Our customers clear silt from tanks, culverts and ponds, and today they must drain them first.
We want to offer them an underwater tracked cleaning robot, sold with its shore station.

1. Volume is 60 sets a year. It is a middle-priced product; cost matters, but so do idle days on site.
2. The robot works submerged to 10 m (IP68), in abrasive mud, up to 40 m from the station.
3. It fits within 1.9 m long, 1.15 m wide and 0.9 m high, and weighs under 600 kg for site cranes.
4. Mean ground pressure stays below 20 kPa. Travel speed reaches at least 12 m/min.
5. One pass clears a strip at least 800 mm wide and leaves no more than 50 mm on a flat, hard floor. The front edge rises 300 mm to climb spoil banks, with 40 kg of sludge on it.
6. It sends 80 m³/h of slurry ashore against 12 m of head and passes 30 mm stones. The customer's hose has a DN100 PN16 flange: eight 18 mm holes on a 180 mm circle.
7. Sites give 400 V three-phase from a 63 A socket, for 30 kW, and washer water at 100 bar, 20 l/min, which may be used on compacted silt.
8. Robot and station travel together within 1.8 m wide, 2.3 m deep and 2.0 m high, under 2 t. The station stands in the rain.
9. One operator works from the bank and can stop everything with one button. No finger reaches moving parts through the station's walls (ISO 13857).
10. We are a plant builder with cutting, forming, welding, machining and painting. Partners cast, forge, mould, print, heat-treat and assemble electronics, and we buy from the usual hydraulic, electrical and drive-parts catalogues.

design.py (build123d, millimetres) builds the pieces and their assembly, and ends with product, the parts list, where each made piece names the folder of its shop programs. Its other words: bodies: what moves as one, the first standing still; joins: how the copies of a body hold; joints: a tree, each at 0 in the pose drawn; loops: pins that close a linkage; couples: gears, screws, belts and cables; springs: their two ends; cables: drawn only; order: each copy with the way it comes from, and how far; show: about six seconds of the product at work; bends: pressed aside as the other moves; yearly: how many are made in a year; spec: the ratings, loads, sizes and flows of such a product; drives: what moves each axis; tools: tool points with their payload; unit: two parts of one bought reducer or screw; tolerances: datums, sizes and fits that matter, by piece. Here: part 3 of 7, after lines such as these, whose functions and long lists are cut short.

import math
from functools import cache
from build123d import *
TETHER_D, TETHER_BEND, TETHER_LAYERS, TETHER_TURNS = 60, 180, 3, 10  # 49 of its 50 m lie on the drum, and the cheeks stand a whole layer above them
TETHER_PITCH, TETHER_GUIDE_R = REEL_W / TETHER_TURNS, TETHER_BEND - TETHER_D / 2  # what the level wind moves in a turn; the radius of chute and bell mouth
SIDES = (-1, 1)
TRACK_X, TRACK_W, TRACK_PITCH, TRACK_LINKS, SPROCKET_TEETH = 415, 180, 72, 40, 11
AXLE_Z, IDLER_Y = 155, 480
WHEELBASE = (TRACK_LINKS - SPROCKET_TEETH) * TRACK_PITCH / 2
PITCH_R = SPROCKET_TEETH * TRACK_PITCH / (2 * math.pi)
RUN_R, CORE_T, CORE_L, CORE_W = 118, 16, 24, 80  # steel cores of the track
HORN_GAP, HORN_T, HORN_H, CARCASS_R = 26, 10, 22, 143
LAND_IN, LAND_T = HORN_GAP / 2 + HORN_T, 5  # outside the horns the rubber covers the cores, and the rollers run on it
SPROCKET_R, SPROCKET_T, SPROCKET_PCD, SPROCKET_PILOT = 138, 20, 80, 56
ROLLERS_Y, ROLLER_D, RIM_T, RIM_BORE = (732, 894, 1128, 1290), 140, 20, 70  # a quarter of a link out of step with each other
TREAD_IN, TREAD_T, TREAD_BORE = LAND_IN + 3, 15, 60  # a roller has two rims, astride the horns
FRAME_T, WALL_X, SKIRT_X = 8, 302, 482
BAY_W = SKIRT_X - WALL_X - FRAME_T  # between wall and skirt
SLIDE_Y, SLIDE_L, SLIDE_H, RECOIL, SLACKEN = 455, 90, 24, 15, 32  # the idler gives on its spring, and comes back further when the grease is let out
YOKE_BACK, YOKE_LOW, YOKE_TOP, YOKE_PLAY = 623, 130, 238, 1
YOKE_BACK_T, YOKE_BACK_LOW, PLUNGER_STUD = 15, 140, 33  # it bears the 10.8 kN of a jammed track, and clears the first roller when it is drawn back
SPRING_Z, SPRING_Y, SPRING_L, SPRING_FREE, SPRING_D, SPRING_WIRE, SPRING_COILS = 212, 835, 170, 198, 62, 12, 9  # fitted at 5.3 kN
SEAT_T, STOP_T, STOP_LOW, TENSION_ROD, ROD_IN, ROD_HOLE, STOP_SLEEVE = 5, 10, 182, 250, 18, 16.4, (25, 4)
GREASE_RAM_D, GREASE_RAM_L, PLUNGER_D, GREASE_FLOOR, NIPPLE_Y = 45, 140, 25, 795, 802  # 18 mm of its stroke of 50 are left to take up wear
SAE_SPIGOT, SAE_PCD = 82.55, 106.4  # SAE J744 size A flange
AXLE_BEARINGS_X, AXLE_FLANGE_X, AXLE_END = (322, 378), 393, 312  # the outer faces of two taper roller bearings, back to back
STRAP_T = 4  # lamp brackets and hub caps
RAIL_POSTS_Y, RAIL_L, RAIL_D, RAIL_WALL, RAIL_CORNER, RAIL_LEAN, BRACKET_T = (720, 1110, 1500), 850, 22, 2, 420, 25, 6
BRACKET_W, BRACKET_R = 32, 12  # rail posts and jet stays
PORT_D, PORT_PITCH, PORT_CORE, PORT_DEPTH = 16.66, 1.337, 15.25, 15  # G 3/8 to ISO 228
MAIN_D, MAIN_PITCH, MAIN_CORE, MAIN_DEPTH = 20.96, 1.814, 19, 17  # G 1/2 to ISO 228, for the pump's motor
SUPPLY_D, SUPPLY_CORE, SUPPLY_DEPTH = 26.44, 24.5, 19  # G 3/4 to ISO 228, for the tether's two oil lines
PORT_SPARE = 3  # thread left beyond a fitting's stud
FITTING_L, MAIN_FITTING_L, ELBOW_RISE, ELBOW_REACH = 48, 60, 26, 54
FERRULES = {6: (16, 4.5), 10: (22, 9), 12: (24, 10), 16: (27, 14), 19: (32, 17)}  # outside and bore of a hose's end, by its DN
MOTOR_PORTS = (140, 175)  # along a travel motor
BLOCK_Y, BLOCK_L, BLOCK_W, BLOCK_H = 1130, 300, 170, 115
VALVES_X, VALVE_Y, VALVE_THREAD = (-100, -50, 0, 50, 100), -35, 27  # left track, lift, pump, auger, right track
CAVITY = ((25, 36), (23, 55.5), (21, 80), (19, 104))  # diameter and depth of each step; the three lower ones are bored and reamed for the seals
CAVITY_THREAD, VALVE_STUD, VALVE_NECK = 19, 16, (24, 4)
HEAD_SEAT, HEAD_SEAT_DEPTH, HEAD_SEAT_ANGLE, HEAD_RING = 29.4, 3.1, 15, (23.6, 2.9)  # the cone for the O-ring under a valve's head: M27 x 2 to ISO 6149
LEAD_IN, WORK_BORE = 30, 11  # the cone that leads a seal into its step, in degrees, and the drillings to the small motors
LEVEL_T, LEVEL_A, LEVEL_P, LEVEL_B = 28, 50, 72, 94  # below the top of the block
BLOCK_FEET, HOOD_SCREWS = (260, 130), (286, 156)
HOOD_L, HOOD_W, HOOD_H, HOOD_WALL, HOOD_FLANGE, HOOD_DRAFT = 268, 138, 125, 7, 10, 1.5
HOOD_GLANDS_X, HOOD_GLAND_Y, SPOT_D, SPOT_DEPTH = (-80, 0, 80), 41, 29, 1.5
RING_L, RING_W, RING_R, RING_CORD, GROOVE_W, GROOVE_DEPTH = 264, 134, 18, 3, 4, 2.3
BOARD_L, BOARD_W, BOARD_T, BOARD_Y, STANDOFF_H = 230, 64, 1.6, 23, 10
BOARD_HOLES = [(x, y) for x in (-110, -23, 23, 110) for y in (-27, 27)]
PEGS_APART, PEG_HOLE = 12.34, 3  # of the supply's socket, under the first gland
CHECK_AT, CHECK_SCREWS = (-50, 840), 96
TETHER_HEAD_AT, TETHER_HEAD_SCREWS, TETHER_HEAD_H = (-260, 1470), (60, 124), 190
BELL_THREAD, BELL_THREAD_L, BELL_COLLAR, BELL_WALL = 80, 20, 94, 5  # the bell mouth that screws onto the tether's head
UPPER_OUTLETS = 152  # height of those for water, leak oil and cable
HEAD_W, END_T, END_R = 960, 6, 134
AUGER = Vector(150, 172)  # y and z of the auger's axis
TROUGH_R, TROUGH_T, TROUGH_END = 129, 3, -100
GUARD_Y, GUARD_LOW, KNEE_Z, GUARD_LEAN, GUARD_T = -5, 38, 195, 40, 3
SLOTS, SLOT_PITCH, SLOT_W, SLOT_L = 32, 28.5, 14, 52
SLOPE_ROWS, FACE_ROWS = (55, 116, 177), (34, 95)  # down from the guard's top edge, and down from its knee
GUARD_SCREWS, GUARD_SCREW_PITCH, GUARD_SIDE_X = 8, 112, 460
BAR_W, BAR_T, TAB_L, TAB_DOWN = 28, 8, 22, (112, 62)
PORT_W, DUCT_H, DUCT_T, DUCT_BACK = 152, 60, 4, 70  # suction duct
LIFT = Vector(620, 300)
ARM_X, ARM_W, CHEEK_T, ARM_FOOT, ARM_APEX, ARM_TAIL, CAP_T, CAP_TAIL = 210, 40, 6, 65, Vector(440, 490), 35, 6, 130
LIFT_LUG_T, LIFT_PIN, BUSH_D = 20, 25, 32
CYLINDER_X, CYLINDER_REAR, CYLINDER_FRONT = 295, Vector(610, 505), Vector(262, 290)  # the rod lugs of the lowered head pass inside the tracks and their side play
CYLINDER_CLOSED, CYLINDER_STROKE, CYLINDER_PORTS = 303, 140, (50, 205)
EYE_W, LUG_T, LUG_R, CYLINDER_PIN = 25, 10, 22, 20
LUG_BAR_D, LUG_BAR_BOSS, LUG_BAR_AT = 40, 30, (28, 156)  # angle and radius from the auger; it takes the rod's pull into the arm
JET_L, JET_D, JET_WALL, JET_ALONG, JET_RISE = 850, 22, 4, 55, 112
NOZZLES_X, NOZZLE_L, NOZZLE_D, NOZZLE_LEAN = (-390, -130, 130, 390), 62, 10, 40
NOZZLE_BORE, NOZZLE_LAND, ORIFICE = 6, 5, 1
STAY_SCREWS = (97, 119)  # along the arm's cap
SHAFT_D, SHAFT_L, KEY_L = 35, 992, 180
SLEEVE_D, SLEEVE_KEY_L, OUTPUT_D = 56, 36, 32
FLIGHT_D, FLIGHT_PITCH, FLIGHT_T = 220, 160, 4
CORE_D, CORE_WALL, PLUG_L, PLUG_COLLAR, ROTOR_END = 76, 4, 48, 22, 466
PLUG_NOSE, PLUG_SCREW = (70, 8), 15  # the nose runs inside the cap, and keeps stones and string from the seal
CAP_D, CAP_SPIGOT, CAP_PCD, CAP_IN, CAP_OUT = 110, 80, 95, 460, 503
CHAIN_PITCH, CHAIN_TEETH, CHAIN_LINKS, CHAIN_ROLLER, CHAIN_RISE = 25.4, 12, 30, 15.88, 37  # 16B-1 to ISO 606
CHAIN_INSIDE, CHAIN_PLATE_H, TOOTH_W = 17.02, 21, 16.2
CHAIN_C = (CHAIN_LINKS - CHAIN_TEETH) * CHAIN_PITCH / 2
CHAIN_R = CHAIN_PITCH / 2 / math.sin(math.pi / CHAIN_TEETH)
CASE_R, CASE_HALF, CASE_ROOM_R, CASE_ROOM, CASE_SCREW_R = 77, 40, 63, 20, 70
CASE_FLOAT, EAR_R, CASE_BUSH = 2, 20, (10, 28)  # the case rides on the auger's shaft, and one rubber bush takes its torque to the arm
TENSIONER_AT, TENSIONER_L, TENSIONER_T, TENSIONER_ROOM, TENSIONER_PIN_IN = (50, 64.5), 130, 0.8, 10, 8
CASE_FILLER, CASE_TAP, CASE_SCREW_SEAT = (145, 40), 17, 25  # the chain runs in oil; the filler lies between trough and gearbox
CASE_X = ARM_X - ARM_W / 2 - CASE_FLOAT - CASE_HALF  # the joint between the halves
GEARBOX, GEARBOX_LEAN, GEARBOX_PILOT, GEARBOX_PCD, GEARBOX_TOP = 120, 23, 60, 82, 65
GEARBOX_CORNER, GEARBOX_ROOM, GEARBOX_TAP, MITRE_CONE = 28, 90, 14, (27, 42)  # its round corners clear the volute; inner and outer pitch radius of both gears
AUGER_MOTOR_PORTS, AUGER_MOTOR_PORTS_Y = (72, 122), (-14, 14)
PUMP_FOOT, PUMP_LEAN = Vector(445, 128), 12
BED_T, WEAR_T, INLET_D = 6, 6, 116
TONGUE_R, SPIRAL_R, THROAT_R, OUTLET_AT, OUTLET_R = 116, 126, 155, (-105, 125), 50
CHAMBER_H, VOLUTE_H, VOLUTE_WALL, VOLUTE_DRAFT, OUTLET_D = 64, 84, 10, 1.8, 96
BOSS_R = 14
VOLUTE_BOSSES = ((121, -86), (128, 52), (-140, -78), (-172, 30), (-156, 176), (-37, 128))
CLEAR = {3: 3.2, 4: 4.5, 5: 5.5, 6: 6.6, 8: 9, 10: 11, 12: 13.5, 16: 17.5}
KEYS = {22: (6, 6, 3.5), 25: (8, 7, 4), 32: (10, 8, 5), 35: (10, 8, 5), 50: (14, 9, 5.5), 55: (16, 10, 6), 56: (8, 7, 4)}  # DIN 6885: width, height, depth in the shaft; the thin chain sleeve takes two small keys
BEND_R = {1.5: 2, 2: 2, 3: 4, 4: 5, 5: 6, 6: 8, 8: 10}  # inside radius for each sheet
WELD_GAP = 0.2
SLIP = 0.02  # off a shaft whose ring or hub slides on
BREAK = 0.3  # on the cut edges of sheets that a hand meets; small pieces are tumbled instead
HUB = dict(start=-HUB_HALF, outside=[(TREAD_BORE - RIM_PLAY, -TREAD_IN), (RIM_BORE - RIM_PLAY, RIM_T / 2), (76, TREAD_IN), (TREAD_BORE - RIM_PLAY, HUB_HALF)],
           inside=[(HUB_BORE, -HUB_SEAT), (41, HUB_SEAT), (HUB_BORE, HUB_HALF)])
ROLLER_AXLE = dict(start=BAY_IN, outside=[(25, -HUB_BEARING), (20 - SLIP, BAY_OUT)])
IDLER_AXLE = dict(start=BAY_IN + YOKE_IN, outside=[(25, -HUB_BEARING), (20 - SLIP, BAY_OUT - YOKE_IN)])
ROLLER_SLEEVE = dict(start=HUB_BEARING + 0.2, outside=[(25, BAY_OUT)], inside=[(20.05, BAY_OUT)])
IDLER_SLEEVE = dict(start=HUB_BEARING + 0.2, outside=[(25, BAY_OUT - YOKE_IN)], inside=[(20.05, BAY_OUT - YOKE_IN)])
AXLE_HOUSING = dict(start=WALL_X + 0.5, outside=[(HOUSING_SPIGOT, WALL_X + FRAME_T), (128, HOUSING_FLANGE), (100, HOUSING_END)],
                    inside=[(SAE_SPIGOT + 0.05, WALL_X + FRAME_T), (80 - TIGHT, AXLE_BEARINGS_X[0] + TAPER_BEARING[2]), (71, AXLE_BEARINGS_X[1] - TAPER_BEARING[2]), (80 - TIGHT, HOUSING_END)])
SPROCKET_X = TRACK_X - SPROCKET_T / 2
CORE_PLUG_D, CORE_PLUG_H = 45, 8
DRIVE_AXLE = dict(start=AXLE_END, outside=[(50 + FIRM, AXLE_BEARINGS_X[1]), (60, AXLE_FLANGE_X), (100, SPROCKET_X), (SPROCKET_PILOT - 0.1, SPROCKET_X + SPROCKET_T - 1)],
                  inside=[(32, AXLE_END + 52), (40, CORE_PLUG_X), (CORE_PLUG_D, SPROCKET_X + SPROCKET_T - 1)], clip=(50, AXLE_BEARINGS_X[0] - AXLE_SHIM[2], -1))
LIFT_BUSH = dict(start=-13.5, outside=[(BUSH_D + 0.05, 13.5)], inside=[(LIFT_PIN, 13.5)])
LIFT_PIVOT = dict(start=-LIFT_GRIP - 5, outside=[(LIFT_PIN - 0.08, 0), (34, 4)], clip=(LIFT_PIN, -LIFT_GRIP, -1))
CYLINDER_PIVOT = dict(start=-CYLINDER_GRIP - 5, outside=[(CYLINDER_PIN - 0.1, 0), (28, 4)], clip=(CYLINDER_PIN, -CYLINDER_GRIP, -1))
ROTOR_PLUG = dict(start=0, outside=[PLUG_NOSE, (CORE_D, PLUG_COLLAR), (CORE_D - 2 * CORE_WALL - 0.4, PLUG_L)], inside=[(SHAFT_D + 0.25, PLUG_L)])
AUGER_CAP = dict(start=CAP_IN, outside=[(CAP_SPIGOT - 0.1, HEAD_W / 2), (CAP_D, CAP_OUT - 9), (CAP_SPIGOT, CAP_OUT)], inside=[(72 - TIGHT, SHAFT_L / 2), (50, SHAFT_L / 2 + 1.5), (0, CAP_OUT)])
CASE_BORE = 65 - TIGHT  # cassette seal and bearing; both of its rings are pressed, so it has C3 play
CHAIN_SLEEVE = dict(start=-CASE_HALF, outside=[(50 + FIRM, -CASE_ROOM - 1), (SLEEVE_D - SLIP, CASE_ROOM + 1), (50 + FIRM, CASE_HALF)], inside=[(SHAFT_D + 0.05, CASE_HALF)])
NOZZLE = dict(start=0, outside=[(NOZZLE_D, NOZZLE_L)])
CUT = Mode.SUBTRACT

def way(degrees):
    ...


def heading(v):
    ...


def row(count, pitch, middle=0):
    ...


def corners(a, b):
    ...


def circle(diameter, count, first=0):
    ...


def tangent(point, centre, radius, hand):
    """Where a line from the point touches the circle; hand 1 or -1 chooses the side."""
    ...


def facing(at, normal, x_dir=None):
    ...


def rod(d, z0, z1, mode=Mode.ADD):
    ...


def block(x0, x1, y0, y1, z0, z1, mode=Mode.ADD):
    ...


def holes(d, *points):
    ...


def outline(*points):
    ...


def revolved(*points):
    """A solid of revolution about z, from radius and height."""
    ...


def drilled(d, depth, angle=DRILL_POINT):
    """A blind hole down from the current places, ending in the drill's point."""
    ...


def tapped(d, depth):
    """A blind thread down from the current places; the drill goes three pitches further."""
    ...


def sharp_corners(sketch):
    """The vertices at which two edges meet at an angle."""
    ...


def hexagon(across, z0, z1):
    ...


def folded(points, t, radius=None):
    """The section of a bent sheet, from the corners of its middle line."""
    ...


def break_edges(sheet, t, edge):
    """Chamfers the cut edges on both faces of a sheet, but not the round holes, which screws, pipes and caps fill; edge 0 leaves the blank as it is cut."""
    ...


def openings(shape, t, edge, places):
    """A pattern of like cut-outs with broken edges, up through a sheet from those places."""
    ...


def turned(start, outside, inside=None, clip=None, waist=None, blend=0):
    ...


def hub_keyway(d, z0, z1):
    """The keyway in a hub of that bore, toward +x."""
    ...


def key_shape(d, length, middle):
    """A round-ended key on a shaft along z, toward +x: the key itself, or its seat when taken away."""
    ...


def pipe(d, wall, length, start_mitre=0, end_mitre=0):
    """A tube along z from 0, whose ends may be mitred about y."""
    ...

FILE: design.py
# ================================================================ tracks and wheels: z outward along the axle, x rearward
def round_the_track(offset=0):
    """A place for each link, with x pointing out of the loop; the origin is on the idler's axis."""
    half, places = WHEELBASE + math.pi * PITCH_R, []
    for k in range(TRACK_LINKS):
        upper, s = divmod((k + 0.25 + offset) * TRACK_PITCH, half)
        along, turn = min(s, WHEELBASE), math.degrees(max(s - WHEELBASE, 0) / PITCH_R)
        places.append(Pos(WHEELBASE - along, 0) * Rot(0, 0, 90 + turn) if upper % 2 else Pos(along, 0) * Rot(0, 0, turn - 90))
    return places


def band(span, r0, r1, z0, z1):
    """An endless band round two wheels, the first at the origin."""
    with BuildPart() as loop:
        with BuildSketch(Plane.XY.offset(z0)):
            with Locations((span / 2, 0)):
                SlotCenterToCenter(span, 2 * r1)
                SlotCenterToCenter(span, 2 * r0, mode=CUT)
        extrude(amount=z1 - z0)
    return loop.part


def make_track_rubber():
    with BuildPart() as rubber:
        for side, offset in zip(SIDES, (0, 0.5)):  # staggered slanting lugs
            with BuildPart(mode=Mode.PRIVATE) as tread:
                with BuildSketch(Plane.YZ.offset(CARCASS_R - 7)):
                    add(outline((-6, side * 16), (36, side * 16), (8, side * (TRACK_W / 2 + 4)), (-36, side * (TRACK_W / 2 + 4))))
                extrude(amount=AXLE_Z - CARCASS_R + 8, dir=(1, 0, 0))
            with Locations(*round_the_track(offset)):
                add(tread.part)
        add(band(WHEELBASE, RUN_R, CARCASS_R, -TRACK_W / 2, TRACK_W / 2))
        add(band(WHEELBASE, RUN_R, AXLE_Z, -TRACK_W / 2, TRACK_W / 2), mode=Mode.INTERSECT)
        add(band(WHEELBASE, RUN_R + LAND_T, RUN_R + CORE_T, -CORE_W / 2, CORE_W / 2), mode=CUT)
        add(band(WHEELBASE, RUN_R - 1, RUN_R + CORE_T, -LAND_IN, LAND_IN), mode=CUT)
        add(band(WHEELBASE, RUN_R, SPROCKET_R + 0.2, -HORN_GAP / 2, HORN_GAP / 2), mode=CUT)
        with Locations(*round_the_track(0.5)):
            block(SPROCKET_R - 4, CARCASS_R + 1, -12, 12, -HORN_GAP / 2, HORN_GAP / 2, CUT)  # mud escapes past the teeth
    return rubber.part


def make_track_cores():
    """The steel cores with their guide horns, on the cords that join them."""
    with BuildPart() as core:
        with BuildSketch():
            with Locations((RUN_R + CORE_T / 2, 0)):
                RectangleRounded(CORE_T, CORE_L, 6)
        extrude(amount=LAND_IN, both=True)
        block(RUN_R + LAND_T, RUN_R + CORE_T - 1, -9, 9, -CORE_W / 2, CORE_W / 2)
        for z in (HORN_GAP / 2, -LAND_IN):
            block(RUN_R - HORN_H, RUN_R, -6, 6, z, z + HORN_T)
    with BuildPart() as cores:
        for z in (HORN_GAP / 2 + 12, 1 - CORE_W / 2):
            add(band(WHEELBASE, PITCH_R - 1, PITCH_R + 2, z, z + 13))
        with Locations(*round_the_track()):
            add(core.part)
    return cores.part


def make_sprocket():
    with BuildSketch() as gap:
        add(outline((RUN_R, -13), (RUN_R + 40, -36), (RUN_R + 40, 36), (RUN_R, 13)))
        fillet(gap.vertices().group_by(Axis.X)[0], 8)
    with BuildPart() as sprocket:
        with BuildSketch():
            Circle(SPROCKET_R)
            with PolarLocations(0, SPROCKET_TEETH):
                add(gap.sketch, mode=CUT)
            Circle(SPROCKET_PILOT / 2, mode=CUT)
            holes(CLEAR[10], *circle(SPROCKET_PCD, 6))
            holes(36, *circle(164, 6, 30))
        extrude(amount=SPROCKET_T)
    return sprocket.part


def make_hub_cap():
    with BuildPart() as cap:
        with BuildSketch():
            Circle(52)
            holes(CLEAR[10], *circle(SPROCKET_PCD, 6))
        extrude(amount=STRAP_T)
    return cap.part


def make_drive_axle():
    with BuildPart() as axle:
        add(turned(**DRIVE_AXLE))
        hub_keyway(32, AXLE_END, DRIVE_AXLE["inside"][0][1])
        with Locations(*circle(SPROCKET_PCD, 6)):
            rod(10, AXLE_FLANGE_X, SPROCKET_X, CUT)
    return axle.part


def make_core_plug():
    """Keeps the water out of the hollow axle; its floor lies on z = 0."""
    r = CORE_PLUG_D / 2 + 0.02
    with BuildPart() as plug:
        add(revolved((0, 0), (r - 1, 0), (r, 1), (r, CORE_PLUG_H), (r - 1.5, CORE_PLUG_H), (r - 1.5, 1.5), (0, 1.5)))
    return plug.part


def make_axle_housing():
    with BuildPart() as housing:
        add(turned(**AXLE_HOUSING))
        with Locations(*[facing((x, y, WALL_X + FRAME_T), (0, 0, -1)) for x, y in circle(SAE_PCD, 4, 45)]):
            tapped(12, 24)
    return housing.part


def make_travel_motor():
    """Orbital motor; the flange's face is z = 0 and the ports look along x."""
    with BuildPart() as motor:
        with BuildSketch():
            RectangleRounded(104, 104, 14)
            holes(CLEAR[12], *circle(SAE_PCD, 4, 45))
        extrude(amount=-16)
        rod(SAE_SPIGOT, 0, 6)
        rod(78, -76, -16)
        with BuildSketch(Plane.XY.offset(-76)):
            RectangleRounded(104, 104, 24)
        extrude(amount=-124)
        with Locations(*[facing((52, 0, -z), (1, 0, 0)) for z in MOTOR_PORTS]):
            rod(PORT_D, -PORT_DEPTH, 0, CUT)
        rod(32.1, -20, 6, CUT)
        rod(56.2, -120, -20, CUT)
    return motor.part


def make_travel_shaft():
    with BuildPart() as shaft:
        rod(56, -119.9, -20.1)
        rod(32 - SLIP, -21, 60)
        add(key_shape(32, 45, 36))
    return shaft.part


def make_wheel_hub():
    return turned(**HUB)


def make_roller_rim():
    with BuildPart() as rim:
        with BuildSketch():
            Circle(ROLLER_D / 2)
            Circle(TREAD_BORE / 2, mode=CUT)
        extrude(amount=TREAD_T)
    return rim.part


def make_idler_rim():
    with BuildPart() as rim:
        with BuildSketch():
            Circle(RUN_R)
            Circle(RIM_BORE / 2, mode=CUT)
            holes(44, *circle(154, 6))
        extrude(amount=RIM_T)
    return rim.part


def wheel_axle(steps):
    with BuildPart() as axle:
        add(turned(**steps))
        with Locations(facing((0, 0, steps["start"]), (0, 0, -1)), Pos(0, 0, steps["outside"][-1][1])):
            tapped(10, 22)
    return axle.part


def make_roller_axle():
    return wheel_axle(ROLLER_AXLE)


def make_idler_axle():
    return wheel_axle(IDLER_AXLE)


def make_roller_sleeve():
    return turned(**ROLLER_SLEEVE)


def make_idler_sleeve():
    return turned(**IDLER_SLEEVE)


def make_yoke_arm():
    """Drawn about the idler's axis."""
    front, back, low, top = SLIDE_Y - IDLER_Y, YOKE_BACK - YOKE_BACK_T - IDLER_Y, YOKE_LOW - AXLE_Z, YOKE_TOP - AXLE_Z
    with BuildPart() as arm:
        with BuildSketch():
            add(outline((front, low), (back, low), (back, top), (back - 40, top), (front, -low)))
            Circle(CLEAR[10] / 2, mode=CUT)
        extrude(amount=FRAME_T)
    return arm.part


def make_yoke_back():
    with BuildPart() as back:
        with BuildSketch():
            with Locations((0, YOKE_BACK_LOW)):
                Rectangle(BAY_W - 2 * YOKE_PLAY, YOKE_TOP - YOKE_BACK_LOW, align=(Align.CENTER, Align.MIN))
            holes(CLEAR[16], (0, SPRING_Z))
        extrude(amount=YOKE_BACK_T)
    return back.part


def make_slide_block():
    with BuildPart() as slide:
        with BuildSketch():
            with Locations((SLIDE_Y - IDLER_Y + SLIDE_L / 2, 0)):
                RectangleRounded(SLIDE_L, SLIDE_H, 2)
            Circle(CLEAR[10] / 2, mode=CUT)
        extrude(amount=FRAME_T)
    return slide.part


GREASE_RAM_END = SPRING_Y - SEAT_T
NIPPLE_SEAT = facing((GREASE_RAM_D / 2 - 1, 0, NIPPLE_Y), (1, 0, 0))


def make_grease_ram():
    """Pushes yoke and spring apart; z is the crawler's y, and the nipple looks along x."""
    mouth = GREASE_RAM_END - GREASE_RAM_L
    with BuildPart() as barrel:
        rod(GREASE_RAM_D, mouth, GREASE_RAM_END)
        rod(PLUNGER_D + 0.1, mouth, GREASE_FLOOR, CUT)
        rod(4, GREASE_FLOOR, NIPPLE_Y + 2, CUT)
        rod(16, GREASE_RAM_END - ROD_IN, GREASE_RAM_END, CUT)
        with Locations(NIPPLE_SEAT):
            rod(14, 0, 2, CUT)
            rod(6, -8, 0, CUT)
            rod(4, -GREASE_RAM_D / 2, 0, CUT)
    return barrel.part


def make_grease_plunger():
    with BuildPart() as plunger:
        rod(PLUNGER_D, YOKE_BACK, GREASE_FLOOR - SLACKEN)
        rod(16, YOKE_BACK - PLUNGER_STUD, YOKE_BACK)
    return plunger.part


def make_spring_seat():
    with BuildPart() as seat:
        with BuildSketch():
            Circle(SPRING_D / 2)
            Circle(ROD_HOLE / 2, mode=CUT)
        extrude(amount=SEAT_T)
    return seat.part


def make_stop_sleeve():
    """Ends the recoil before the spring's coils close."""
    return pipe(*STOP_SLEEVE, SPRING_L - RECOIL)


def make_recoil_spring():
    with BuildPart() as spring:
        rod(SPRING_D, 0, SPRING_L)
        rod(SPRING_D - 2 * SPRING_WIRE, 0, SPRING_L, CUT)
    return spring.part


# ================================================================ valve box: origin in the middle of the block's top
HOOD_HOLES = [(x, y) for x in row(4, HOOD_SCREWS[0] / 3) for y in row(2, HOOD_SCREWS[1])] + circle(HOOD_SCREWS[0], 2)

STANDOFFS = [(x, BOARD_Y + y) for x, y in BOARD_HOLES]
VALVE_FACES = [1 if k in (0, 4) else -1 for k in range(len(VALVES_X))]  # the tracks' ports look rearward
WORK_PORTS = [facing((x, face * BLOCK_W / 2, -level), (0, face, 0)) for x, face in zip(VALVES_X, VALVE_FACES)
              for level in (LEVEL_A if x else LEVEL_T, LEVEL_B)]  # the pump runs one way, and its oil goes straight back into the return
SUPPLY_PORTS = [facing((side * BLOCK_L / 2, VALVE_Y, -level), (side, 0, 0)) for side in SIDES for level in (LEVEL_P, LEVEL_T)]
MOTOR_LINE_PORTS, LIFT_PORTS, MAIN_PORTS = WORK_PORTS[:2] + WORK_PORTS[6:], WORK_PORTS[2:4], WORK_PORTS[4:6]
SMALL_PORTS = MOTOR_LINE_PORTS + LIFT_PORTS
LEAD_INS = [(d, small, depth, (d - small) / 2 / math.tan(math.radians(LEAD_IN))) for (d, depth), (small, _) in zip(CAVITY, CAVITY[1:])]  # from and to, where, how long
HEAD_SEAT_FOOT = HEAD_SEAT / 2 - HEAD_SEAT_DEPTH * math.tan(math.radians(HEAD_SEAT_ANGLE))  # from this radius it runs into the thread at 45 degrees


def make_manifold():
    with BuildPart() as manifold:
        block(-BLOCK_L / 2, BLOCK_L / 2, -BLOCK_W / 2, BLOCK_W / 2, -BLOCK_H, 0)
        with Locations(*[(x, VALVE_Y) for x in VALVES_X]):
            for d, depth in CAVITY:
                rod(d, -depth, 0, CUT)
            drilled(CAVITY[-1][0] - 0.25, CAVITY[-1][1] + 1)  # room under the reamer
            for d, small, depth, length in LEAD_INS:
                add(revolved((0, -depth), (d / 2, -depth), (small / 2, -depth - length), (0, -depth - length)), mode=CUT)
            rod(VALVE_THREAD, -CAVITY_THREAD, 0, CUT)
            add(revolved((0, 0), (HEAD_SEAT / 2, 0), (HEAD_SEAT_FOOT, -HEAD_SEAT_DEPTH), (0, -HEAD_SEAT_DEPTH - HEAD_SEAT_FOOT)), mode=CUT)
        with Locations(*SUPPLY_PORTS):
            rod(PORT_CORE, -BLOCK_L / 2, 0, CUT)
            rod(SUPPLY_D, -SUPPLY_DEPTH, 0, CUT)
            drilled(SUPPLY_CORE, SUPPLY_DEPTH + 3 * MAIN_PITCH)
        for port, face in zip(WORK_PORTS, [f for f in VALVE_FACES for _ in "AB"]):
            with Locations(port):
                rod(PORT_CORE if port in MAIN_PORTS else WORK_BORE, face * VALVE_Y - BLOCK_W / 2, 0, CUT)
        for places, d, core, depth, pitch in ((SMALL_PORTS, PORT_D, PORT_CORE, PORT_DEPTH, PORT_PITCH), (MAIN_PORTS, MAIN_D, MAIN_CORE, MAIN_DEPTH, MAIN_PITCH)):
            with Locations(*places):
                rod(d, -depth, 0, CUT)
                drilled(core, depth + 3 * pitch)
        with BuildSketch():
            RectangleRounded(RING_L + GROOVE_W, RING_W + GROOVE_W, RING_R + GROOVE_W / 2)
            RectangleRounded(RING_L - GROOVE_W, RING_W - GROOVE_W, RING_R - GROOVE_W / 2, mode=CUT)
        extrude(amount=-GROOVE_DEPTH, mode=CUT)
        with Locations(*HOOD_HOLES):
            tapped(6, 12)
        with Locations(*STANDOFFS):
            tapped(3, 7)
        with Locations(*[facing((x, y, -BLOCK_H), (0, 0, -1)) for x, y in corners(*BLOCK_FEET)]):
            tapped(8, 20)
    return manifold.part


def hood_shell(stock=0):
    """The outside as cast, with that much stock under the flange."""
    with BuildPart() as shell:
        with BuildSketch():
            RectangleRounded(HOOD_L, HOOD_W, 20)
        extrude(amount=HOOD_H, taper=HOOD_DRAFT)
        fillet(shell.edges().group_by(Axis.Z)[-1], HOOD_WALL + 4)
        with BuildSketch():
            RectangleRounded(BLOCK_L, BLOCK_W, 8)
        extrude(amount=HOOD_FLANGE, taper=HOOD_DRAFT)
        fillet(shell.faces().filter_by(Plane.XY).sort_by(Axis.Z)[1].inner_wires()[0].edges(), 3)
        if stock:
            extrude(shell.faces().sort_by(Axis.Z)[0], stock, taper=-HOOD_DRAFT)
    return shell.part


def hood_room(stock=0):
    with BuildPart() as room:
        with BuildSketch():
            RectangleRounded(HOOD_L - 2 * HOOD_WALL, HOOD_W - 2 * HOOD_WALL, 20 - HOOD_WALL)
        extrude(amount=HOOD_H - HOOD_WALL, taper=HOOD_DRAFT)
        fillet(room.edges().group_by(Axis.Z)[-1], 4)
        if stock:
            extrude(room.faces().sort_by(Axis.Z)[0], stock, taper=-HOOD_DRAFT)
    return room.part


def make_valve_hood():
    with BuildPart() as hood:
        add(hood_shell())
        add(hood_room(), mode=CUT)
        with Locations(*HOOD_HOLES):
            rod(CLEAR[6], 0, HOOD_FLANGE, CUT)
        with Locations(*[(x, HOOD_GLAND_Y) for x in HOOD_GLANDS_X]):
            rod(20, HOOD_H - HOOD_WALL, HOOD_H, CUT)
            rod(SPOT_D, HOOD_H - SPOT_DEPTH, HOOD_H, CUT)  # a flat seat for the gland's ring
    return hood.part


def make_hood_ring():
    with BuildSketch() as path:
        RectangleRounded(RING_L, RING_W, RING_R)
    with BuildPart() as ring:
        with BuildSketch(Plane(origin=path.wire() @ 0, z_dir=path.wire() % 0)):
            Circle(RING_CORD / 2)
        sweep(path=path.wire())
    return ring.part


def make_valve(coils):
    """Cartridge; each land is drawn as wide as its O-ring and back-up rings"""
    with BuildPart() as valve:
        rod(VALVE_NECK[0], -VALVE_NECK[1], 0)
        rod(VALVE_THREAD, -VALVE_STUD, -VALVE_NECK[1])
        rod(14, -CAVITY[-1][1] + 4, 0)
        for _, d, depth, length in LEAD_INS:
            rod(d - 0.04, -depth - length - 4.4, -depth - length - 0.4)
        add(hexagon(32, 0, 10))
        for z in (10, 56)[:coils]:
            rod(40, z, z + 44)
        rod(20, 10, 18 + 46 * coils)
    return valve.part


def make_valve_ring():
    """Under a valve's head; it keeps the return oil out of the hood."""
    bore, cord = HEAD_RING
    with BuildPart() as ring:
        Torus((bore + cord) / 2, cord / 2)
    return ring.part


def make_valve_board():
    with BuildPart() as board:
        with BuildSketch():
            RectangleRounded(BOARD_L, BOARD_W, 3)
            holes(CLEAR[3], *BOARD_HOLES)
            holes(PEG_HOLE, *[(HOOD_GLANDS_X[0], y) for y in row(2, PEGS_APART, HOOD_GLAND_Y - BOARD_Y)])
        extrude(amount=BOARD_T)
    return board.part


def make_standoff():
    with BuildPart() as standoff:
        add(hexagon(5.5, 0, STANDOFF_H))
        rod(3, -6, 0)
        rod(3, STANDOFF_H - 7, STANDOFF_H, CUT)
    return standoff.part


CHECK_OUTLETS = row(4, 24)


def make_check_valve():
    with BuildPart() as valve:
        block(-58, 58, -30, 30, 0, 8)
        block(-36, 36, -30, 30, 8, 76)
        block(-48, 48, -50, -20, 46, 76)
        with Locations(*[facing((0, 30, BLOCK_H - level), (0, 1, 0)) for level in (LEVEL_A, LEVEL_B)], *[facing((x, -50, 61), (0, -1, 0)) for x in CHECK_OUTLETS]):
            rod(20, 0, 30)
        with GridLocations(CHECK_SCREWS, 0, 2, 1):
            rod(CLEAR[8], 0, 8, CUT)
    return valve.part


OIL_OUTLETS = [facing((0, -75, BLOCK_H - level), (0, -1, 0)) for level in (LEVEL_P, LEVEL_T)]
SMALL_OUTLETS = [facing((x, -52, UPPER_OUTLETS), (0, -1, 0)) for x in row(3, 24)] + [facing((57, 0, UPPER_OUTLETS), (1, 0, 0))]  # water, leak oil, cable, water


def make_tether_head():
    """Strain grip and breakout at the tether's wet end."""
    with BuildPart() as head:
        with BuildSketch():
            RectangleRounded(84, 146, 10)
            holes(CLEAR[8], *corners(*TETHER_HEAD_SCREWS))
        extrude(amount=8)
        rod(84, 0, TETHER_HEAD_H - BELL_THREAD_L)
        rod(BELL_THREAD, 0, TETHER_HEAD_H)
        for places, d in ((OIL_OUTLETS, 32), (SMALL_OUTLETS, 22)):
            with Locations(*places):
                rod(d, -40, 0)
    return head.part


def make_bell_mouth():
    """Lets the tether leave its head toward any side, no tighter than its least radius; z = 0 is the top of the head."""
    centre, r = Vector(TETHER_BEND + 1, 0), TETHER_GUIDE_R
    with BuildPart() as bell:
        with BuildSketch(Plane.XZ):
            with BuildLine():
                inside, outside = [CenterArc(centre, radius, 180, -90) for radius in (r, r - BELL_WALL)]
                Line(inside @ 0, outside @ 0)
                ThreePointArc(inside @ 1, centre + Vector(BELL_WALL / 2, r - BELL_WALL / 2), outside @ 1)
            make_face()
        revolve(axis=Axis.Z)
        add(revolved((BELL_THREAD / 2, -BELL_THREAD_L), (BELL_COLLAR / 2, -BELL_THREAD_L), (BELL_COLLAR / 2, 4), (TETHER_D / 2 + 9, 40), (TETHER_D / 2 + 3, 0.5), (BELL_THREAD / 2, 0.5)))
        with PolarLocations(0, 4), Locations(facing((0, 0, 14), (1, 0, 0))):
            rod(12, 0, BELL_COLLAR, CUT)  # sludge drains here
    return bell.part


def port_stub(d, depth, across):
    """The adapter that screws into a port."""
    rod(d, PORT_SPARE - depth, 0)
    add(hexagon(across, 0, 8))


def hose_end(d, depth, across, dn, length):
    """The nut of the hose's end turns on the adapter, so that the hose need not."""
    ferrule, bore = FERRULES[dn]
    with BuildPart() as fitting:
        port_stub(d, depth, across)
        rod(bore + 6, 8, 26)
        add(hexagon(across, 11, 23))
        rod(ferrule, 26, length)
        rod(bore, -depth, length, CUT)
    return fitting.part


def make_hose_end(dn):
    return hose_end(PORT_D, PORT_DEPTH, 22, dn, FITTING_L)


def make_main_hose_end():
    return hose_end(MAIN_D, MAIN_DEPTH, 27, 16, MAIN_FITTING_L)


def make_supply_hose_end():
    return hose_end(SUPPLY_D, SUPPLY_DEPTH, 32, 19, MAIN_FITTING_L)


def make_hose_elbow(dn):
    ferrule, bore = FERRULES[dn]
    with BuildPart() as fitting:
        port_stub(PORT_D, PORT_DEPTH, 22)
        with BuildLine() as path:
            FilletPolyline((0, 0, 7), (0, 0, ELBOW_RISE), (21, 0, ELBOW_RISE), radius=12)
        with BuildSketch(Plane.XY.offset(7)):
            Circle(bore / 2 + 2.5)
        sweep(path=path.line)
        with Locations(Pos(0, 0, ELBOW_RISE) * Rot(0, 90, 0)):
            rod(ferrule, 20, ELBOW_REACH)
            rod(bore, 21, ELBOW_REACH, CUT)
        with BuildSketch(Plane.XY.offset(7)):
            Circle(bore / 2)
        sweep(path=path.line, mode=CUT)
        rod(bore, -PORT_DEPTH, 7, CUT)
    return fitting.part


def make_port_plug(d, depth, collar, key):
    with BuildPart() as plug:
        rod(d, PORT_SPARE - depth, 0)
        rod(collar, 0, 4)
        add(hexagon(key, -3, 4), mode=CUT)
    return plug.part


# ================================================================ head and arms: drawn in y and z, z of the piece across the crawler
SLOPE = way(90 - GUARD_LEAN)  # up the guard's slope
INWARD = way(-GUARD_LEAN)
KNEE = Vector(GUARD_Y, KNEE_Z)
GUARD_TOP = KNEE + SLOPE * ((AUGER - KNEE).dot(SLOPE) + TROUGH_R)
ROOF_TANGENT = AUGER + SLOPE * TROUGH_R
HEAD_IN = HEAD_W / 2 - END_T
PUMP_UP, PUMP_BACK = way(90 - PUMP_LEAN), way(-PUMP_LEAN)
TROUGH_ON_PUMP = Vector((AUGER - PUMP_FOOT).dot(PUMP_BACK), (AUGER - PUMP_FOOT).dot(PUMP_UP))
BED_LOW = -WEAR_T - BED_T
GEARBOX_AT = AUGER + way(CHAIN_RISE) * CHAIN_C
ARM_START = ROOF_TANGENT - INWARD * ARM_FOOT
ARM_RISE = heading(ARM_APEX - ARM_START)
ARM_BACK = tangent(ARM_APEX, LIFT, ARM_TAIL, -1)
CASE_EAR = Vector(CHAIN_C, 0) + way(-45) * (CASE_R + EAR_R + 1)


def on_trough(degrees, radius=TROUGH_R):
    return AUGER + way(degrees) * radius


LUG_BAR, LUG_BAR_L = on_trough(*LUG_BAR_AT), CYLINDER_X + (EYE_W + 1) / 2 + LUG_T - ARM_X + ARM_W / 2


def trough_at(height, radius=TROUGH_R):
    """Where the trough's skin lies at that height along the pump's axis, measured rearward from it; negative, since the trough is in front."""
    return TROUGH_ON_PUMP.X + math.sqrt(radius ** 2 - (height - TROUGH_ON_PUMP.Y) ** 2)


def trough_angle(height, radius=TROUGH_R):
    return math.degrees(math.asin((height - TROUGH_ON_PUMP.Y) / radius)) - PUMP_LEAN


def guard_place(x, down, upper):
    """A place on the guard's outer skin, z outward: down from the top edge on the slope, down from the knee on the face."""
    at, normal = (GUARD_TOP - SLOPE * down, -INWARD) if upper else (KNEE - Vector(0, down), Vector(-1, 0))
    return facing((x, at.X, at.Y), (0, normal.X, normal.Y), (1, 0, 0))


BAR_PLACES = [guard_place(0, BAR_W / 2, True), guard_place(0, KNEE_Z - GUARD_LOW - BAR_W / 2, False)]
TAB_PLACES = [guard_place(side * GUARD_SIDE_X, down, upper) * Rot(0, 0, 90 - side * 90) for side in SIDES for down, upper in zip(TAB_DOWN, (True, False))]
GUARD_HOLES = [bar * Pos(x, 0) for bar in BAR_PLACES for x in row(GUARD_SCREWS, GUARD_SCREW_PITCH)] + TAB_PLACES


def inside_guard(depth):
    """Foot, knee and top of a line that far inside the guard's skin."""
    return [Vector(GUARD_Y + depth, GUARD_LOW), KNEE + Vector(depth, -depth * math.tan(math.radians(GUARD_LEAN / 2))), GUARD_TOP + INWARD * depth]


def make_guard(edge=BREAK):
    slot = Rectangle(SLOT_W, SLOT_L)
    slots = [guard_place(x, down, upper) * Pos(0, 0, -GUARD_T) for rows, upper in ((SLOPE_ROWS, True), (FACE_ROWS, False)) for down in rows for x in row(SLOTS, SLOT_PITCH)]
    with BuildPart() as guard:
        extrude(Plane.YZ * folded(inside_guard(GUARD_T / 2), GUARD_T), HEAD_W / 2, both=True)
        break_edges(guard, GUARD_T, edge)
        openings(slot, GUARD_T, edge, slots)
        with Locations(*GUARD_HOLES):
            rod(CLEAR[8], -GUARD_T, 0, CUT)
    return guard.part


def make_guard_bar():
    with BuildPart() as bar:
        with BuildSketch():
            Rectangle(2 * HEAD_IN, BAR_W)
            holes(8, *[(x, 0) for x in row(GUARD_SCREWS, GUARD_SCREW_PITCH)])
        extrude(amount=BAR_T)
    return bar.part


def make_guard_tab():
    with BuildPart() as tab:
        with BuildSketch():
            with Locations((HEAD_IN - GUARD_SIDE_X, 0)):
                Rectangle(TAB_L, BAR_W, align=(Align.MAX, Align.CENTER))
            Circle(8 / 2, mode=CUT)
        extrude(amount=BAR_T)
    return tab.part


def make_end_plate(edge=BREAK):
    foot, knee, top = inside_guard(GUARD_T)
    shoulder = top + INWARD * 50
    with BuildPart() as plate:
        with BuildSketch() as face:
            with BuildLine():
                Polyline(on_trough(-90, END_R), foot, knee, top, shoulder, tangent(shoulder, AUGER, END_R, -1))
                ThreePointArc(tangent(shoulder, AUGER, END_R, -1), on_trough(0, END_R), on_trough(-90, END_R))
            make_face()
            fillet(face.vertices().sort_by_distance(knee)[0], BEND_R[GUARD_T] + 2)
            with Locations(AUGER):
                Circle(CAP_SPIGOT / 2, mode=CUT)
                holes(6, *circle(CAP_PCD, 4, 45))
        extrude(amount=END_T)
        break_edges(plate, END_T, edge)
    return plate.part


def trough_wedge(first, last):
    return [AUGER, on_trough(first, 2 * TROUGH_R), on_trough(last, 2 * TROUGH_R)]


def make_trough(edge=BREAK):
    top, inner, first = GUARD_TOP + INWARD * (GUARD_T + BAR_T), TROUGH_R - TROUGH_T, 90 - GUARD_LEAN
    with BuildPart() as trough:
        with BuildSketch():
            with BuildLine():
                Polyline(ROOF_TANGENT, top, top - SLOPE * TROUGH_T, on_trough(first, inner))
                for r in (TROUGH_R, inner):
                    ThreePointArc(on_trough(first, r), on_trough(0, r), on_trough(TROUGH_END, r))
                Line(on_trough(TROUGH_END), on_trough(TROUGH_END, inner))
            make_face()
        extrude(amount=HEAD_IN, both=True)
        port = outline(*trough_wedge(trough_angle(BED_LOW), trough_angle(BED_LOW - DUCT_H + DUCT_T)))
        extrude(port, PORT_W / 2, both=True, mode=CUT)
        slot = outline(*trough_wedge(first, CHAIN_RISE - 39)[:0:-1], on_trough(first, 2 * TROUGH_R) - INWARD * 55, AUGER - INWARD * 55, AUGER)
        extrude(Pos(0, 0, CASE_X) * slot, CASE_HALF + CASE_FLOAT, both=True, mode=CUT)  # the chain case passes here
        break_edges(trough, TROUGH_T, edge)
    return trough.part


def cheek(carries_case, edge):
    heel = PUMP_FOOT + PUMP_UP * BED_LOW + PUMP_BACK * 60
    under, toe = tangent(heel, LIFT, ARM_TAIL, 1), trough_angle(BED_LOW)
    with BuildPart() as plate:
        with BuildSketch() as face:
            with BuildLine():
                Polyline(ROOF_TANGENT, ARM_START, ARM_APEX, ARM_BACK)
                ThreePointArc(ARM_BACK, LIFT + Vector(ARM_TAIL, 0), under)
                Polyline(under, heel, on_trough(toe))
                ThreePointArc(on_trough(toe), on_trough(20), ROOF_TANGENT)
            make_face()
            fillet(face.vertices().sort_by_distance(ARM_APEX)[0], BEND_R[CAP_T])
            holes(LIFT_PIN, LIFT)
            holes(LUG_BAR_D + 2 * WELD_GAP, LUG_BAR)
            if carries_case:
                with Locations(Pos(AUGER) * Rot(0, 0, CHAIN_RISE)):
                    holes(CLEAR[10], CASE_EAR)
        extrude(amount=CHEEK_T)
        break_edges(plate, CHEEK_T, edge)
    return plate.part


def make_arm_cheek(edge=BREAK):
    return cheek(False, edge)


def make_drive_cheek(edge=BREAK):
    return cheek(True, edge)


def make_case_tab():
    """The thread for the bolt of the chain case, inside the arm."""
    with BuildPart() as tab:
        with BuildSketch():
            Rectangle(30, 30)
            Circle(10 / 2, mode=CUT)
        extrude(amount=BAR_T)
    return tab.part


def make_arm_cap(edge=BREAK):
    """Drawn from the foot of the arm, x up along it."""
    length, fall = (ARM_APEX - ARM_START).length, heading(ARM_BACK - ARM_APEX) - ARM_RISE
    apex = Vector(length + CAP_T / 2 * math.tan(math.radians(-fall / 2)), CAP_T / 2)
    with BuildPart() as cap:
        extrude(folded([(2, CAP_T / 2), apex, apex + way(fall) * CAP_TAIL], CAP_T), ARM_W / 2, both=True)
        with Locations(*[facing((x, CAP_T, 0), (0, 1, 0)) for x in STAY_SCREWS]):
            rod(6, -CAP_T, 0, CUT)
        break_edges(cap, CAP_T, edge)
    return cap.part


def make_rod_lug():
    a, b, span = ROOF_TANGENT - INWARD * 45, on_trough(8), LUG_BAR - CYLINDER_FRONT
    flank = heading(span) + math.degrees(math.acos((LUG_R - LUG_BAR_BOSS) / span.length))
    eye, boss = CYLINDER_FRONT + way(flank) * LUG_R, LUG_BAR + way(flank) * LUG_BAR_BOSS
    with BuildPart() as plate:
        with BuildSketch():
            with BuildLine():
                Polyline(ROOF_TANGENT, a, tangent(a, CYLINDER_FRONT, LUG_R, -1))
                ThreePointArc(tangent(a, CYLINDER_FRONT, LUG_R, -1), CYLINDER_FRONT + way(60) * LUG_R, eye)
                Line(eye, boss)
                ThreePointArc(boss, LUG_BAR + way(0) * LUG_BAR_BOSS, tangent(b, LUG_BAR, LUG_BAR_BOSS, 1))
                Line(tangent(b, LUG_BAR, LUG_BAR_BOSS, 1), b)
                ThreePointArc(b, on_trough(35), ROOF_TANGENT)
            make_face()
            holes(CYLINDER_PIN, CYLINDER_FRONT)
            holes(LUG_BAR_D + 2 * WELD_GAP, LUG_BAR)
        extrude(amount=LUG_T)
    return plate.part


def make_lug_bar():
    with BuildPart() as bar:
        rod(LUG_BAR_D, 0, LUG_BAR_L)
    return bar.part


def make_pump_bed():
    half, front = ARM_X - ARM_W / 2, TROUGH_ON_PUMP.X + TROUGH_R
    with BuildPart() as bed:
        with BuildSketch():
            add(outline((-half, front), (half, front), (half, 60), (20, 165), (-120, 200), (-half + 15, 200), (-half, 185)))
            Circle(INLET_D / 2, mode=CUT)
            holes(CLEAR[10], *VOLUTE_BOSSES)
        extrude(amount=BED_T)
    return bed.part


def make_duct_side():
    low = BED_LOW - DUCT_H
    with BuildPart() as side:
        with BuildSketch():
            with BuildLine():
                Polyline((trough_at(BED_LOW), BED_LOW), (DUCT_BACK, BED_LOW), (DUCT_BACK, low), (trough_at(low), low))
                ThreePointArc(*[(trough_at(h), h) for h in (low, low + DUCT_H / 2, BED_LOW)])
            make_face()
        extrude(amount=DUCT_T)
    return side.part


def make_duct_floor():
    low, back = BED_LOW - DUCT_H + DUCT_T / 2, DUCT_BACK - DUCT_T / 2
    with BuildPart() as floor:
        extrude(folded([(trough_at(low + DUCT_T / 2), low), (back, low), (back, BED_LOW)], DUCT_T), PORT_W / 2, both=True)
    return floor.part


def make_lift_bush():
    return turned(**LIFT_BUSH)


def make_lift_pin():
    return turned(**LIFT_PIVOT)


def make_cylinder_pin():
    with BuildPart() as pin:
        add(turned(**CYLINDER_PIVOT))
        with Locations((0, 0, CYLINDER_PIVOT["outside"][-1][1])):
            tapped(10, 10)  # for a puller
    return pin.part


def cylinder_eye(toward):
    with Locations(Rot(90, 0, 0)):
        rod(40, -EYE_W / 2, EYE_W / 2)
    block(-EYE_W / 2 - 3, EYE_W / 2 + 3, -EYE_W / 2, EYE_W / 2, *sorted((0, toward * 28)))
    with Locations(Rot(90, 0, 0)):
        rod(CYLINDER_PIN + 0.1, -EYE_W / 2, EYE_W / 2, CUT)


def make_cylinder_barrel():
    """The rod points along z from the rear pin, and the ports look along x."""
    mouth = CYLINDER_CLOSED - 36
    with BuildPart() as barrel:
        add(revolved((0, 28), (23, 28), (25, 30), (25, mouth - 2), (23, mouth), (12.55, mouth), (12.55, mouth - 48), (20, mouth - 48), (20, 46), (0, 46)))
        cylinder_eye(1)
        with Locations(*[facing((36, 0, z), (1, 0, 0)) for z in CYLINDER_PORTS]):
            rod(25, -15, 0)
            rod(PORT_D, -PORT_DEPTH, 0, CUT)
    return barrel.part


def make_cylinder_rod():
    tail = 46 - CYLINDER_CLOSED
    with BuildPart() as ram:
        rod(39.9, tail, tail + 33)
        rod(25, tail, -26)
        cylinder_eye(-1)
    return ram.part


def make_jet_bar():
    with BuildPart() as bar:
        rod(JET_D, -JET_L / 2, JET_L / 2)
        rod(JET_D - 2 * JET_WALL, -JET_L / 2, JET_L / 2, CUT)
        with Locations(Pos(0, 0, JET_L / 2), facing((0, 0, -JET_L / 2), (0, 0, -1))):
            rod(PORT_D, -PORT_DEPTH, 0, CUT)
            drilled(PORT_CORE, PORT_DEPTH + 4)
        with Locations(*[facing((0, 0, z), (1, 0, 0)) for z in NOZZLES_X]):
            rod(NOZZLE_D + 0.1, 0, JET_D, CUT)
    return bar.part


def make_jet_nozzle():
    with BuildPart() as nozzle:
        add(turned(**NOZZLE))
        with Locations(Rot(180, 0, 0)):
            drilled(NOZZLE_BORE, NOZZLE_L - NOZZLE_LAND, 118)
        rod(ORIFICE, 0, NOZZLE_L, CUT)
    return nozzle.part


def make_jet_stay():
    upright, sole = JET_ALONG + (JET_D + BRACKET_T) / 2, CAP_T + BRACKET_T / 2
    with BuildPart() as stay:
        extrude(folded([(STAY_SCREWS[1] + 12, sole), (upright, sole), (upright, CAP_T + JET_RISE + 8)], BRACKET_T, BRACKET_R), BRACKET_W / 2, both=True)
        with Locations(*[facing((x, CAP_T, 0), (0, 1, 0)) for x in STAY_SCREWS]):
            rod(CLEAR[6], 0, BRACKET_T, CUT)
    return stay.part


# ================================================================ auger and its drive
ROTORS_X = ((-ROTOR_END, CASE_X - CASE_HALF - 0.5), (CASE_X + CASE_HALF + 0.5, ROTOR_END))
CASE_SCREWS = [(x, y) for x in (80, CHAIN_C - 70) for y in row(2, 2 * CASE_SCREW_R)] + [(x + end * CHAIN_C, y) for end, first in ((0, 90), (1, -90)) for x, y in circle(2 * CASE_SCREW_R, 6, first)[:4]]
CASE_DOWELS = [(25, CASE_SCREW_R), (CHAIN_C - 35, -CASE_SCREW_R)]
GEARBOX_HOLES = [(CHAIN_C + x, y) for x, y in circle(GEARBOX_PCD, 4, 45 - GEARBOX_LEAN - CHAIN_RISE)]


def make_auger_shaft():
    with BuildPart() as shaft:
        rod(SHAFT_D - SLIP, -SHAFT_L / 2, SHAFT_L / 2)
        add(key_shape(SHAFT_D, KEY_L, CASE_X), mode=CUT)
    return shaft.part


def make_long_core():
    return pipe(CORE_D, CORE_WALL, ROTORS_X[0][1] - ROTORS_X[0][0] - 2 * PLUG_COLLAR)


def make_short_core():
    return pipe(CORE_D, CORE_WALL, ROTORS_X[1][1] - ROTORS_X[1][0] - 2 * PLUG_COLLAR)


def make_rotor_plug():
    with BuildPart() as plug:
        add(turned(**ROTOR_PLUG))
        hub_keyway(SHAFT_D, 0, PLUG_L)
        with Locations(facing((0, 0, PLUG_SCREW), (0, 1, 0))):
            rod(8, 0, CORE_D, CUT)
    return plug.part


def helical(hand, r0, r1, z0, z1, first=0, last=180):
    """A rectangle swept along the flights' helix."""
    start = Pos(0, 0, first / 360 * FLIGHT_PITCH) * Rot(0, 0, hand * first)
    with BuildPart() as solid:
        with BuildLine() as path:
            Helix(FLIGHT_PITCH, FLIGHT_PITCH * (last - first) / 360, (r0 + r1) / 2, lefthand=hand < 0)
        with BuildSketch(Plane.XZ):
            with Locations((r0, z0)):
                Rectangle(r1 - r0, z1 - z0, align=Align.MIN)
        sweep(path=path.line, is_frenet=True)
    return solid.part.moved(start) if first else solid.part


def make_left_flight():
    return helical(-1, CORE_D / 2 + 0.1, FLIGHT_D / 2, -FLIGHT_T / 2, FLIGHT_T / 2, last=179.7)


def make_right_flight():
    return helical(1, CORE_D / 2 + 0.1, FLIGHT_D / 2, -FLIGHT_T / 2, FLIGHT_T / 2, last=179.7)


def make_auger_cap():
    with BuildPart() as cap:
        add(turned(**AUGER_CAP))
        with Locations(*circle(CAP_PCD, 4, 45)):
            rod(CLEAR[6], HEAD_W / 2, CAP_OUT, CUT)
        with Locations(*circle(CAP_PCD, 2)):
            rod(6, HEAD_W / 2, CAP_OUT, CUT)  # for two jacking screws
        rod(6, SHAFT_L / 2, CAP_OUT, CUT)
    return cap.part


def make_grease_nipple():
    with BuildPart() as nipple:
        add(revolved((0, -5.5), (3, -5.5), (3, 0), (2.4, 3), (2.2, 6), (3.25, 8), (2, 10.5), (0, 10.5)))
        add(hexagon(7, 0, 3))
    return nipple.part


def case_outline(ear):
    with BuildSketch() as plan:
        with Locations((CHAIN_C / 2, 0)):
            SlotCenterToCenter(CHAIN_C, 2 * CASE_R)
        if ear:
            with Locations(CASE_EAR - way(-45) * EAR_R):
                SlotCenterToCenter(2 * EAR_R, 2 * EAR_R, rotation=-45)
            fillet(sharp_corners(plan), 12)
    return plan.sketch


def case_half(side):
    """Half of the chain case on that side of its joint; the auger's axis is the origin."""
    with BuildPart() as half:
        with BuildSketch():
            add(case_outline(side > 0))
            Circle(CASE_BORE / 2, mode=CUT)
        extrude(amount=side * CASE_HALF)
        with BuildSketch():
            with Locations((CHAIN_C / 2, 0)):
                SlotCenterToCenter(CHAIN_C, 2 * CASE_ROOM_R)
            with Locations(TENSIONER_AT):
                Circle(TENSIONER_ROOM / 2)
        extrude(amount=side * CASE_ROOM, mode=CUT)
        with Locations(Pos(*TENSIONER_AT) * Rot(90 + side * 90, 0, 0)):
            rod(6, -CASE_ROOM - TENSIONER_PIN_IN, 0, CUT)
            drilled(5.8, CASE_ROOM + TENSIONER_PIN_IN + 1)
        with Locations(*CASE_DOWELS):
            rod(6, -CASE_HALF, CASE_HALF, CUT)
    return half.part


def make_chain_case():
    with BuildPart() as case:
        add(case_half(-1))
        with Locations((CHAIN_C, 0)):
            rod(GEARBOX_PILOT, -CASE_HALF, 0, CUT)
        with Locations(CASE_FILLER):
            rod(PORT_D, -CASE_HALF, 0, CUT)
        with Locations(*GEARBOX_HOLES):
            rod(CLEAR[8], -CASE_HALF, 0, CUT)
            rod(15, -CASE_ROOM - 8, 0, CUT)
        with Locations(*CASE_SCREWS):
            tapped(6, CASE_TAP)
    return case.part


def make_chain_lid():
    with BuildPart() as lid:
        add(case_half(1))
        with Locations(*CASE_SCREWS):
            rod(CLEAR[6], 0, CASE_HALF, CUT)
            rod(11, CASE_SCREW_SEAT, CASE_HALF, CUT)
        with Locations(CASE_EAR):
            rod(CASE_BUSH[1], 0, CASE_HALF, CUT)
    return lid.part


def make_chain_sleeve():
    with BuildPart() as sleeve:
        add(turned(**CHAIN_SLEEVE))
        hub_keyway(SHAFT_D, -CASE_HALF, CASE_HALF)
        with PolarLocations(0, 2, 90):
            add(key_shape(SLEEVE_D, SLEEVE_KEY_L, 0), mode=CUT)
    return sleeve.part


def make_chain_wheel(bore, gap_at, *keys_at):
    with BuildPart() as wheel:
        with BuildSketch():
            Circle(CHAIN_R + 5)
            with PolarLocations(CHAIN_R, CHAIN_TEETH, gap_at):
                Circle(CHAIN_ROLLER / 2 + 0.06, mode=CUT)
                add(outline((-3.3, -7.28), (10, -13.4), (10, 13.4), (-3.3, 7.28)), mode=CUT)
        extrude(amount=TOOTH_W / 2, both=True)
        rod(bore + 14, -CASE_ROOM + 0.5, CASE_ROOM - 0.5)
        rod(bore, -CASE_ROOM, CASE_ROOM, CUT)
        with Locations(*[Rot(0, 0, angle) for angle in keys_at]):
            hub_keyway(bore, -CASE_ROOM, CASE_ROOM)
    return wheel.part


def make_chain():
    pins = []
    for k in range(CHAIN_LINKS):
        lower, s = divmod(k, CHAIN_LINKS // 2)
        pin = Vector(min(s * CHAIN_PITCH, CHAIN_C), 0) + way(90 - max(s - CHAIN_C / CHAIN_PITCH, 0) * 360 / CHAIN_TEETH) * CHAIN_R
        pins.append(Vector(CHAIN_C, 0) - pin if lower else pin)
    links = [Pos((a + b) / 2) * Rot(0, 0, heading(b - a)) for a, b in zip(pins, pins[1:] + pins[:1])]
    with BuildPart() as chain:
        for first, z, t in ((0, CHAIN_INSIDE / 2, 4.2), (1, CHAIN_INSIDE / 2 + 4.3, 3.1)):
            with BuildSketch(Plane.XY.offset(z), Plane.XY.offset(-z - t)):
                with Locations(*links[first::2]):
                    SlotCenterToCenter(CHAIN_PITCH, CHAIN_PLATE_H)
            extrude(amount=t)
        with Locations(*pins):
            rod(CHAIN_ROLLER, -14, 14)
            rod(8.28, -18, 18)
    return chain.part


def make_chain_tensioner():
    """A bowed blade on a pin, pressed flat by the new chain's slack run; free, it rises 18 mm."""
    pin, t = Vector(TENSIONER_AT), TENSIONER_T
    line = (pin + Vector(0, -3.05 - t), Vector(pin.X + TENSIONER_L / 2, CHAIN_R + CHAIN_PLATE_H / 2 - 0.2), Vector(pin.X + TENSIONER_L, CASE_ROOM_R - t))
    with BuildPart() as blade:
        with BuildSketch():
            with BuildLine():
                for rise in (0, t):
                    ThreePointArc(*[p + Vector(0, rise) for p in line])
                for end in line[::2]:
                    Line(end, end + Vector(0, t))
            make_face()
            with Locations(pin):
                Circle(3.05 + t)
                Circle(3.05, mode=CUT)
        extrude(amount=CASE_ROOM - 0.2, both=True)
    return blade.part


def sae_flange():
    with BuildSketch() as flange:
        SlotOverall(SAE_PCD + 26, 30, rotation=90)
        Circle(47)
    return flange.sketch


def make_gearbox():
    """Bevel gearbox; the motor stands on top and the output points along x."""
    half = GEARBOX / 2
    with BuildPart() as case:
        Box(GEARBOX, GEARBOX, GEARBOX)
        fillet(case.edges().filter_by(Axis.X), GEARBOX_CORNER)
        extrude(Pos(0, 0, GEARBOX_TOP - GEARBOX_TAP) * sae_flange(), GEARBOX_TAP)
        rod(SAE_SPIGOT + 0.05, GEARBOX_TOP - 7, GEARBOX_TOP, CUT)
        rod(44.1, 0, GEARBOX_TOP, CUT)
        Box(GEARBOX_ROOM, GEARBOX_ROOM, GEARBOX_ROOM, mode=CUT)
        with Locations(*circle(SAE_PCD, 2, 90)):
            rod(12, GEARBOX_TOP - GEARBOX_TAP, GEARBOX_TOP, CUT)
        with Locations(Rot(0, 90, 0)):
            rod(GEARBOX_PILOT - 0.05, half, half + CASE_HALF - CASE_ROOM)
            rod(OUTPUT_D + 0.1, -half + 6, GEARBOX, CUT)
            with Locations(*circle(GEARBOX_PCD, 4, 45)):
                rod(8, half - GEARBOX_TAP, half, CUT)
    return case.part

def make_gearbox_input():
    (toe, heel), back = MITRE_CONE, GEARBOX_ROOM / 2 - 0.1
    with BuildPart() as pinion:
        add(revolved((12.5, toe), (toe, toe), (heel, heel), (heel, back), (22, back), (22, GEARBOX_TOP - 8), (12.5, GEARBOX_TOP - 8)))
        hub_keyway(25, toe, GEARBOX_TOP)
    return pinion.part


def make_gearbox_output():
    (w, h, deep), tip = KEYS[OUTPUT_D], GEARBOX / 2 + CASE_HALF + CASE_ROOM - 0.5
    (toe, heel), back = MITRE_CONE, GEARBOX_ROOM / 2 - 0.1
    with BuildPart() as shaft:
        rod(OUTPUT_D - SLIP, -GEARBOX / 2 + 6.1, tip)
        add(revolved((0, toe + 0.5), (toe, toe + 0.5), (heel - 0.5, heel), (heel - 0.5, back), (0, back)))
        block(0, OUTPUT_D / 2 - deep + h, -w / 2, w / 2, tip - SLEEVE_KEY_L, tip)  # square-ended key
    return shaft.part


def make_auger_motor():
    """Orbital motor, standing on its flange; the ports look along x."""
    with BuildPart() as motor:
        extrude(sae_flange(), 13)
        add(revolved((0, -6), (SAE_SPIGOT / 2, -6), (SAE_SPIGOT / 2, 0), (39, 0), (39, 46), (53, 52), (53, 92), (51, 93), (51, 96), (53, 97), (53, 140), (48, 148), (0, 148)))
        with Locations(*circle(SAE_PCD, 2, 90)):
            rod(CLEAR[12], 0, 13, CUT)
        with Locations(*[facing((55, y, z), (1, 0, 0)) for y, z in zip(AUGER_MOTOR_PORTS_Y, AUGER_MOTOR_PORTS)]):
            rod(26, -14, 0)
            rod(PORT_D, -PORT_DEPTH, 0, CUT)
        with Locations((0, 0, 148)), PolarLocations(36, 7):
            add(hexagon(13, 0, 5))
        rod(25.1, -6, 20, CUT)
        rod(50.2, 20, 120, CUT)
    return motor.part


def make_auger_motor_shaft():
    with BuildPart() as shaft:
        rod(50, 20.1, 119.9)
        rod(25 - SLIP, -43, 21)
        add(key_shape(25, 32, -25))
    return shaft.part


# ================================================================ slurry pump: z along its axis from the wear plate, y rearward
def spiral(grow):
    """The volute's chamber in plan, grown by that much: three arcs that widen clockwise to the outlet."""
    outlet, lobe, first = Vector(OUTLET_AT), OUTLET_R + grow, TONGUE_R + grow
    second, third = Vector(0, TONGUE_R - SPIRAL_R), Vector(0, TONGUE_R - 2 * SPIRAL_R + THROAT_R)
    tongue = Vector(outlet.X + lobe, math.sqrt(first ** 2 - (outlet.X + lobe) ** 2))
    with BuildSketch() as plan:
        with BuildLine():
            RadiusArc(tongue, (0, first), first)
            CenterArc(second, SPIRAL_R + grow, 90, -180)
            throat = CenterArc(third, THROAT_R + grow, -90, -90)
            Line(throat @ 1, outlet - Vector(lobe, 0))
            CenterArc(outlet, lobe, 180, -180)
            Line(outlet + Vector(lobe, 0), tongue)
        make_face()
        fillet(sharp_corners(plan), 4)
    return plan.sketch


def volute_plan():
    with BuildSketch() as plan:
        add(spiral(VOLUTE_WALL))
        with Locations(*VOLUTE_BOSSES):
            Circle(BOSS_R)
        fillet(sharp_corners(plan), 6)
    return plan.sketch
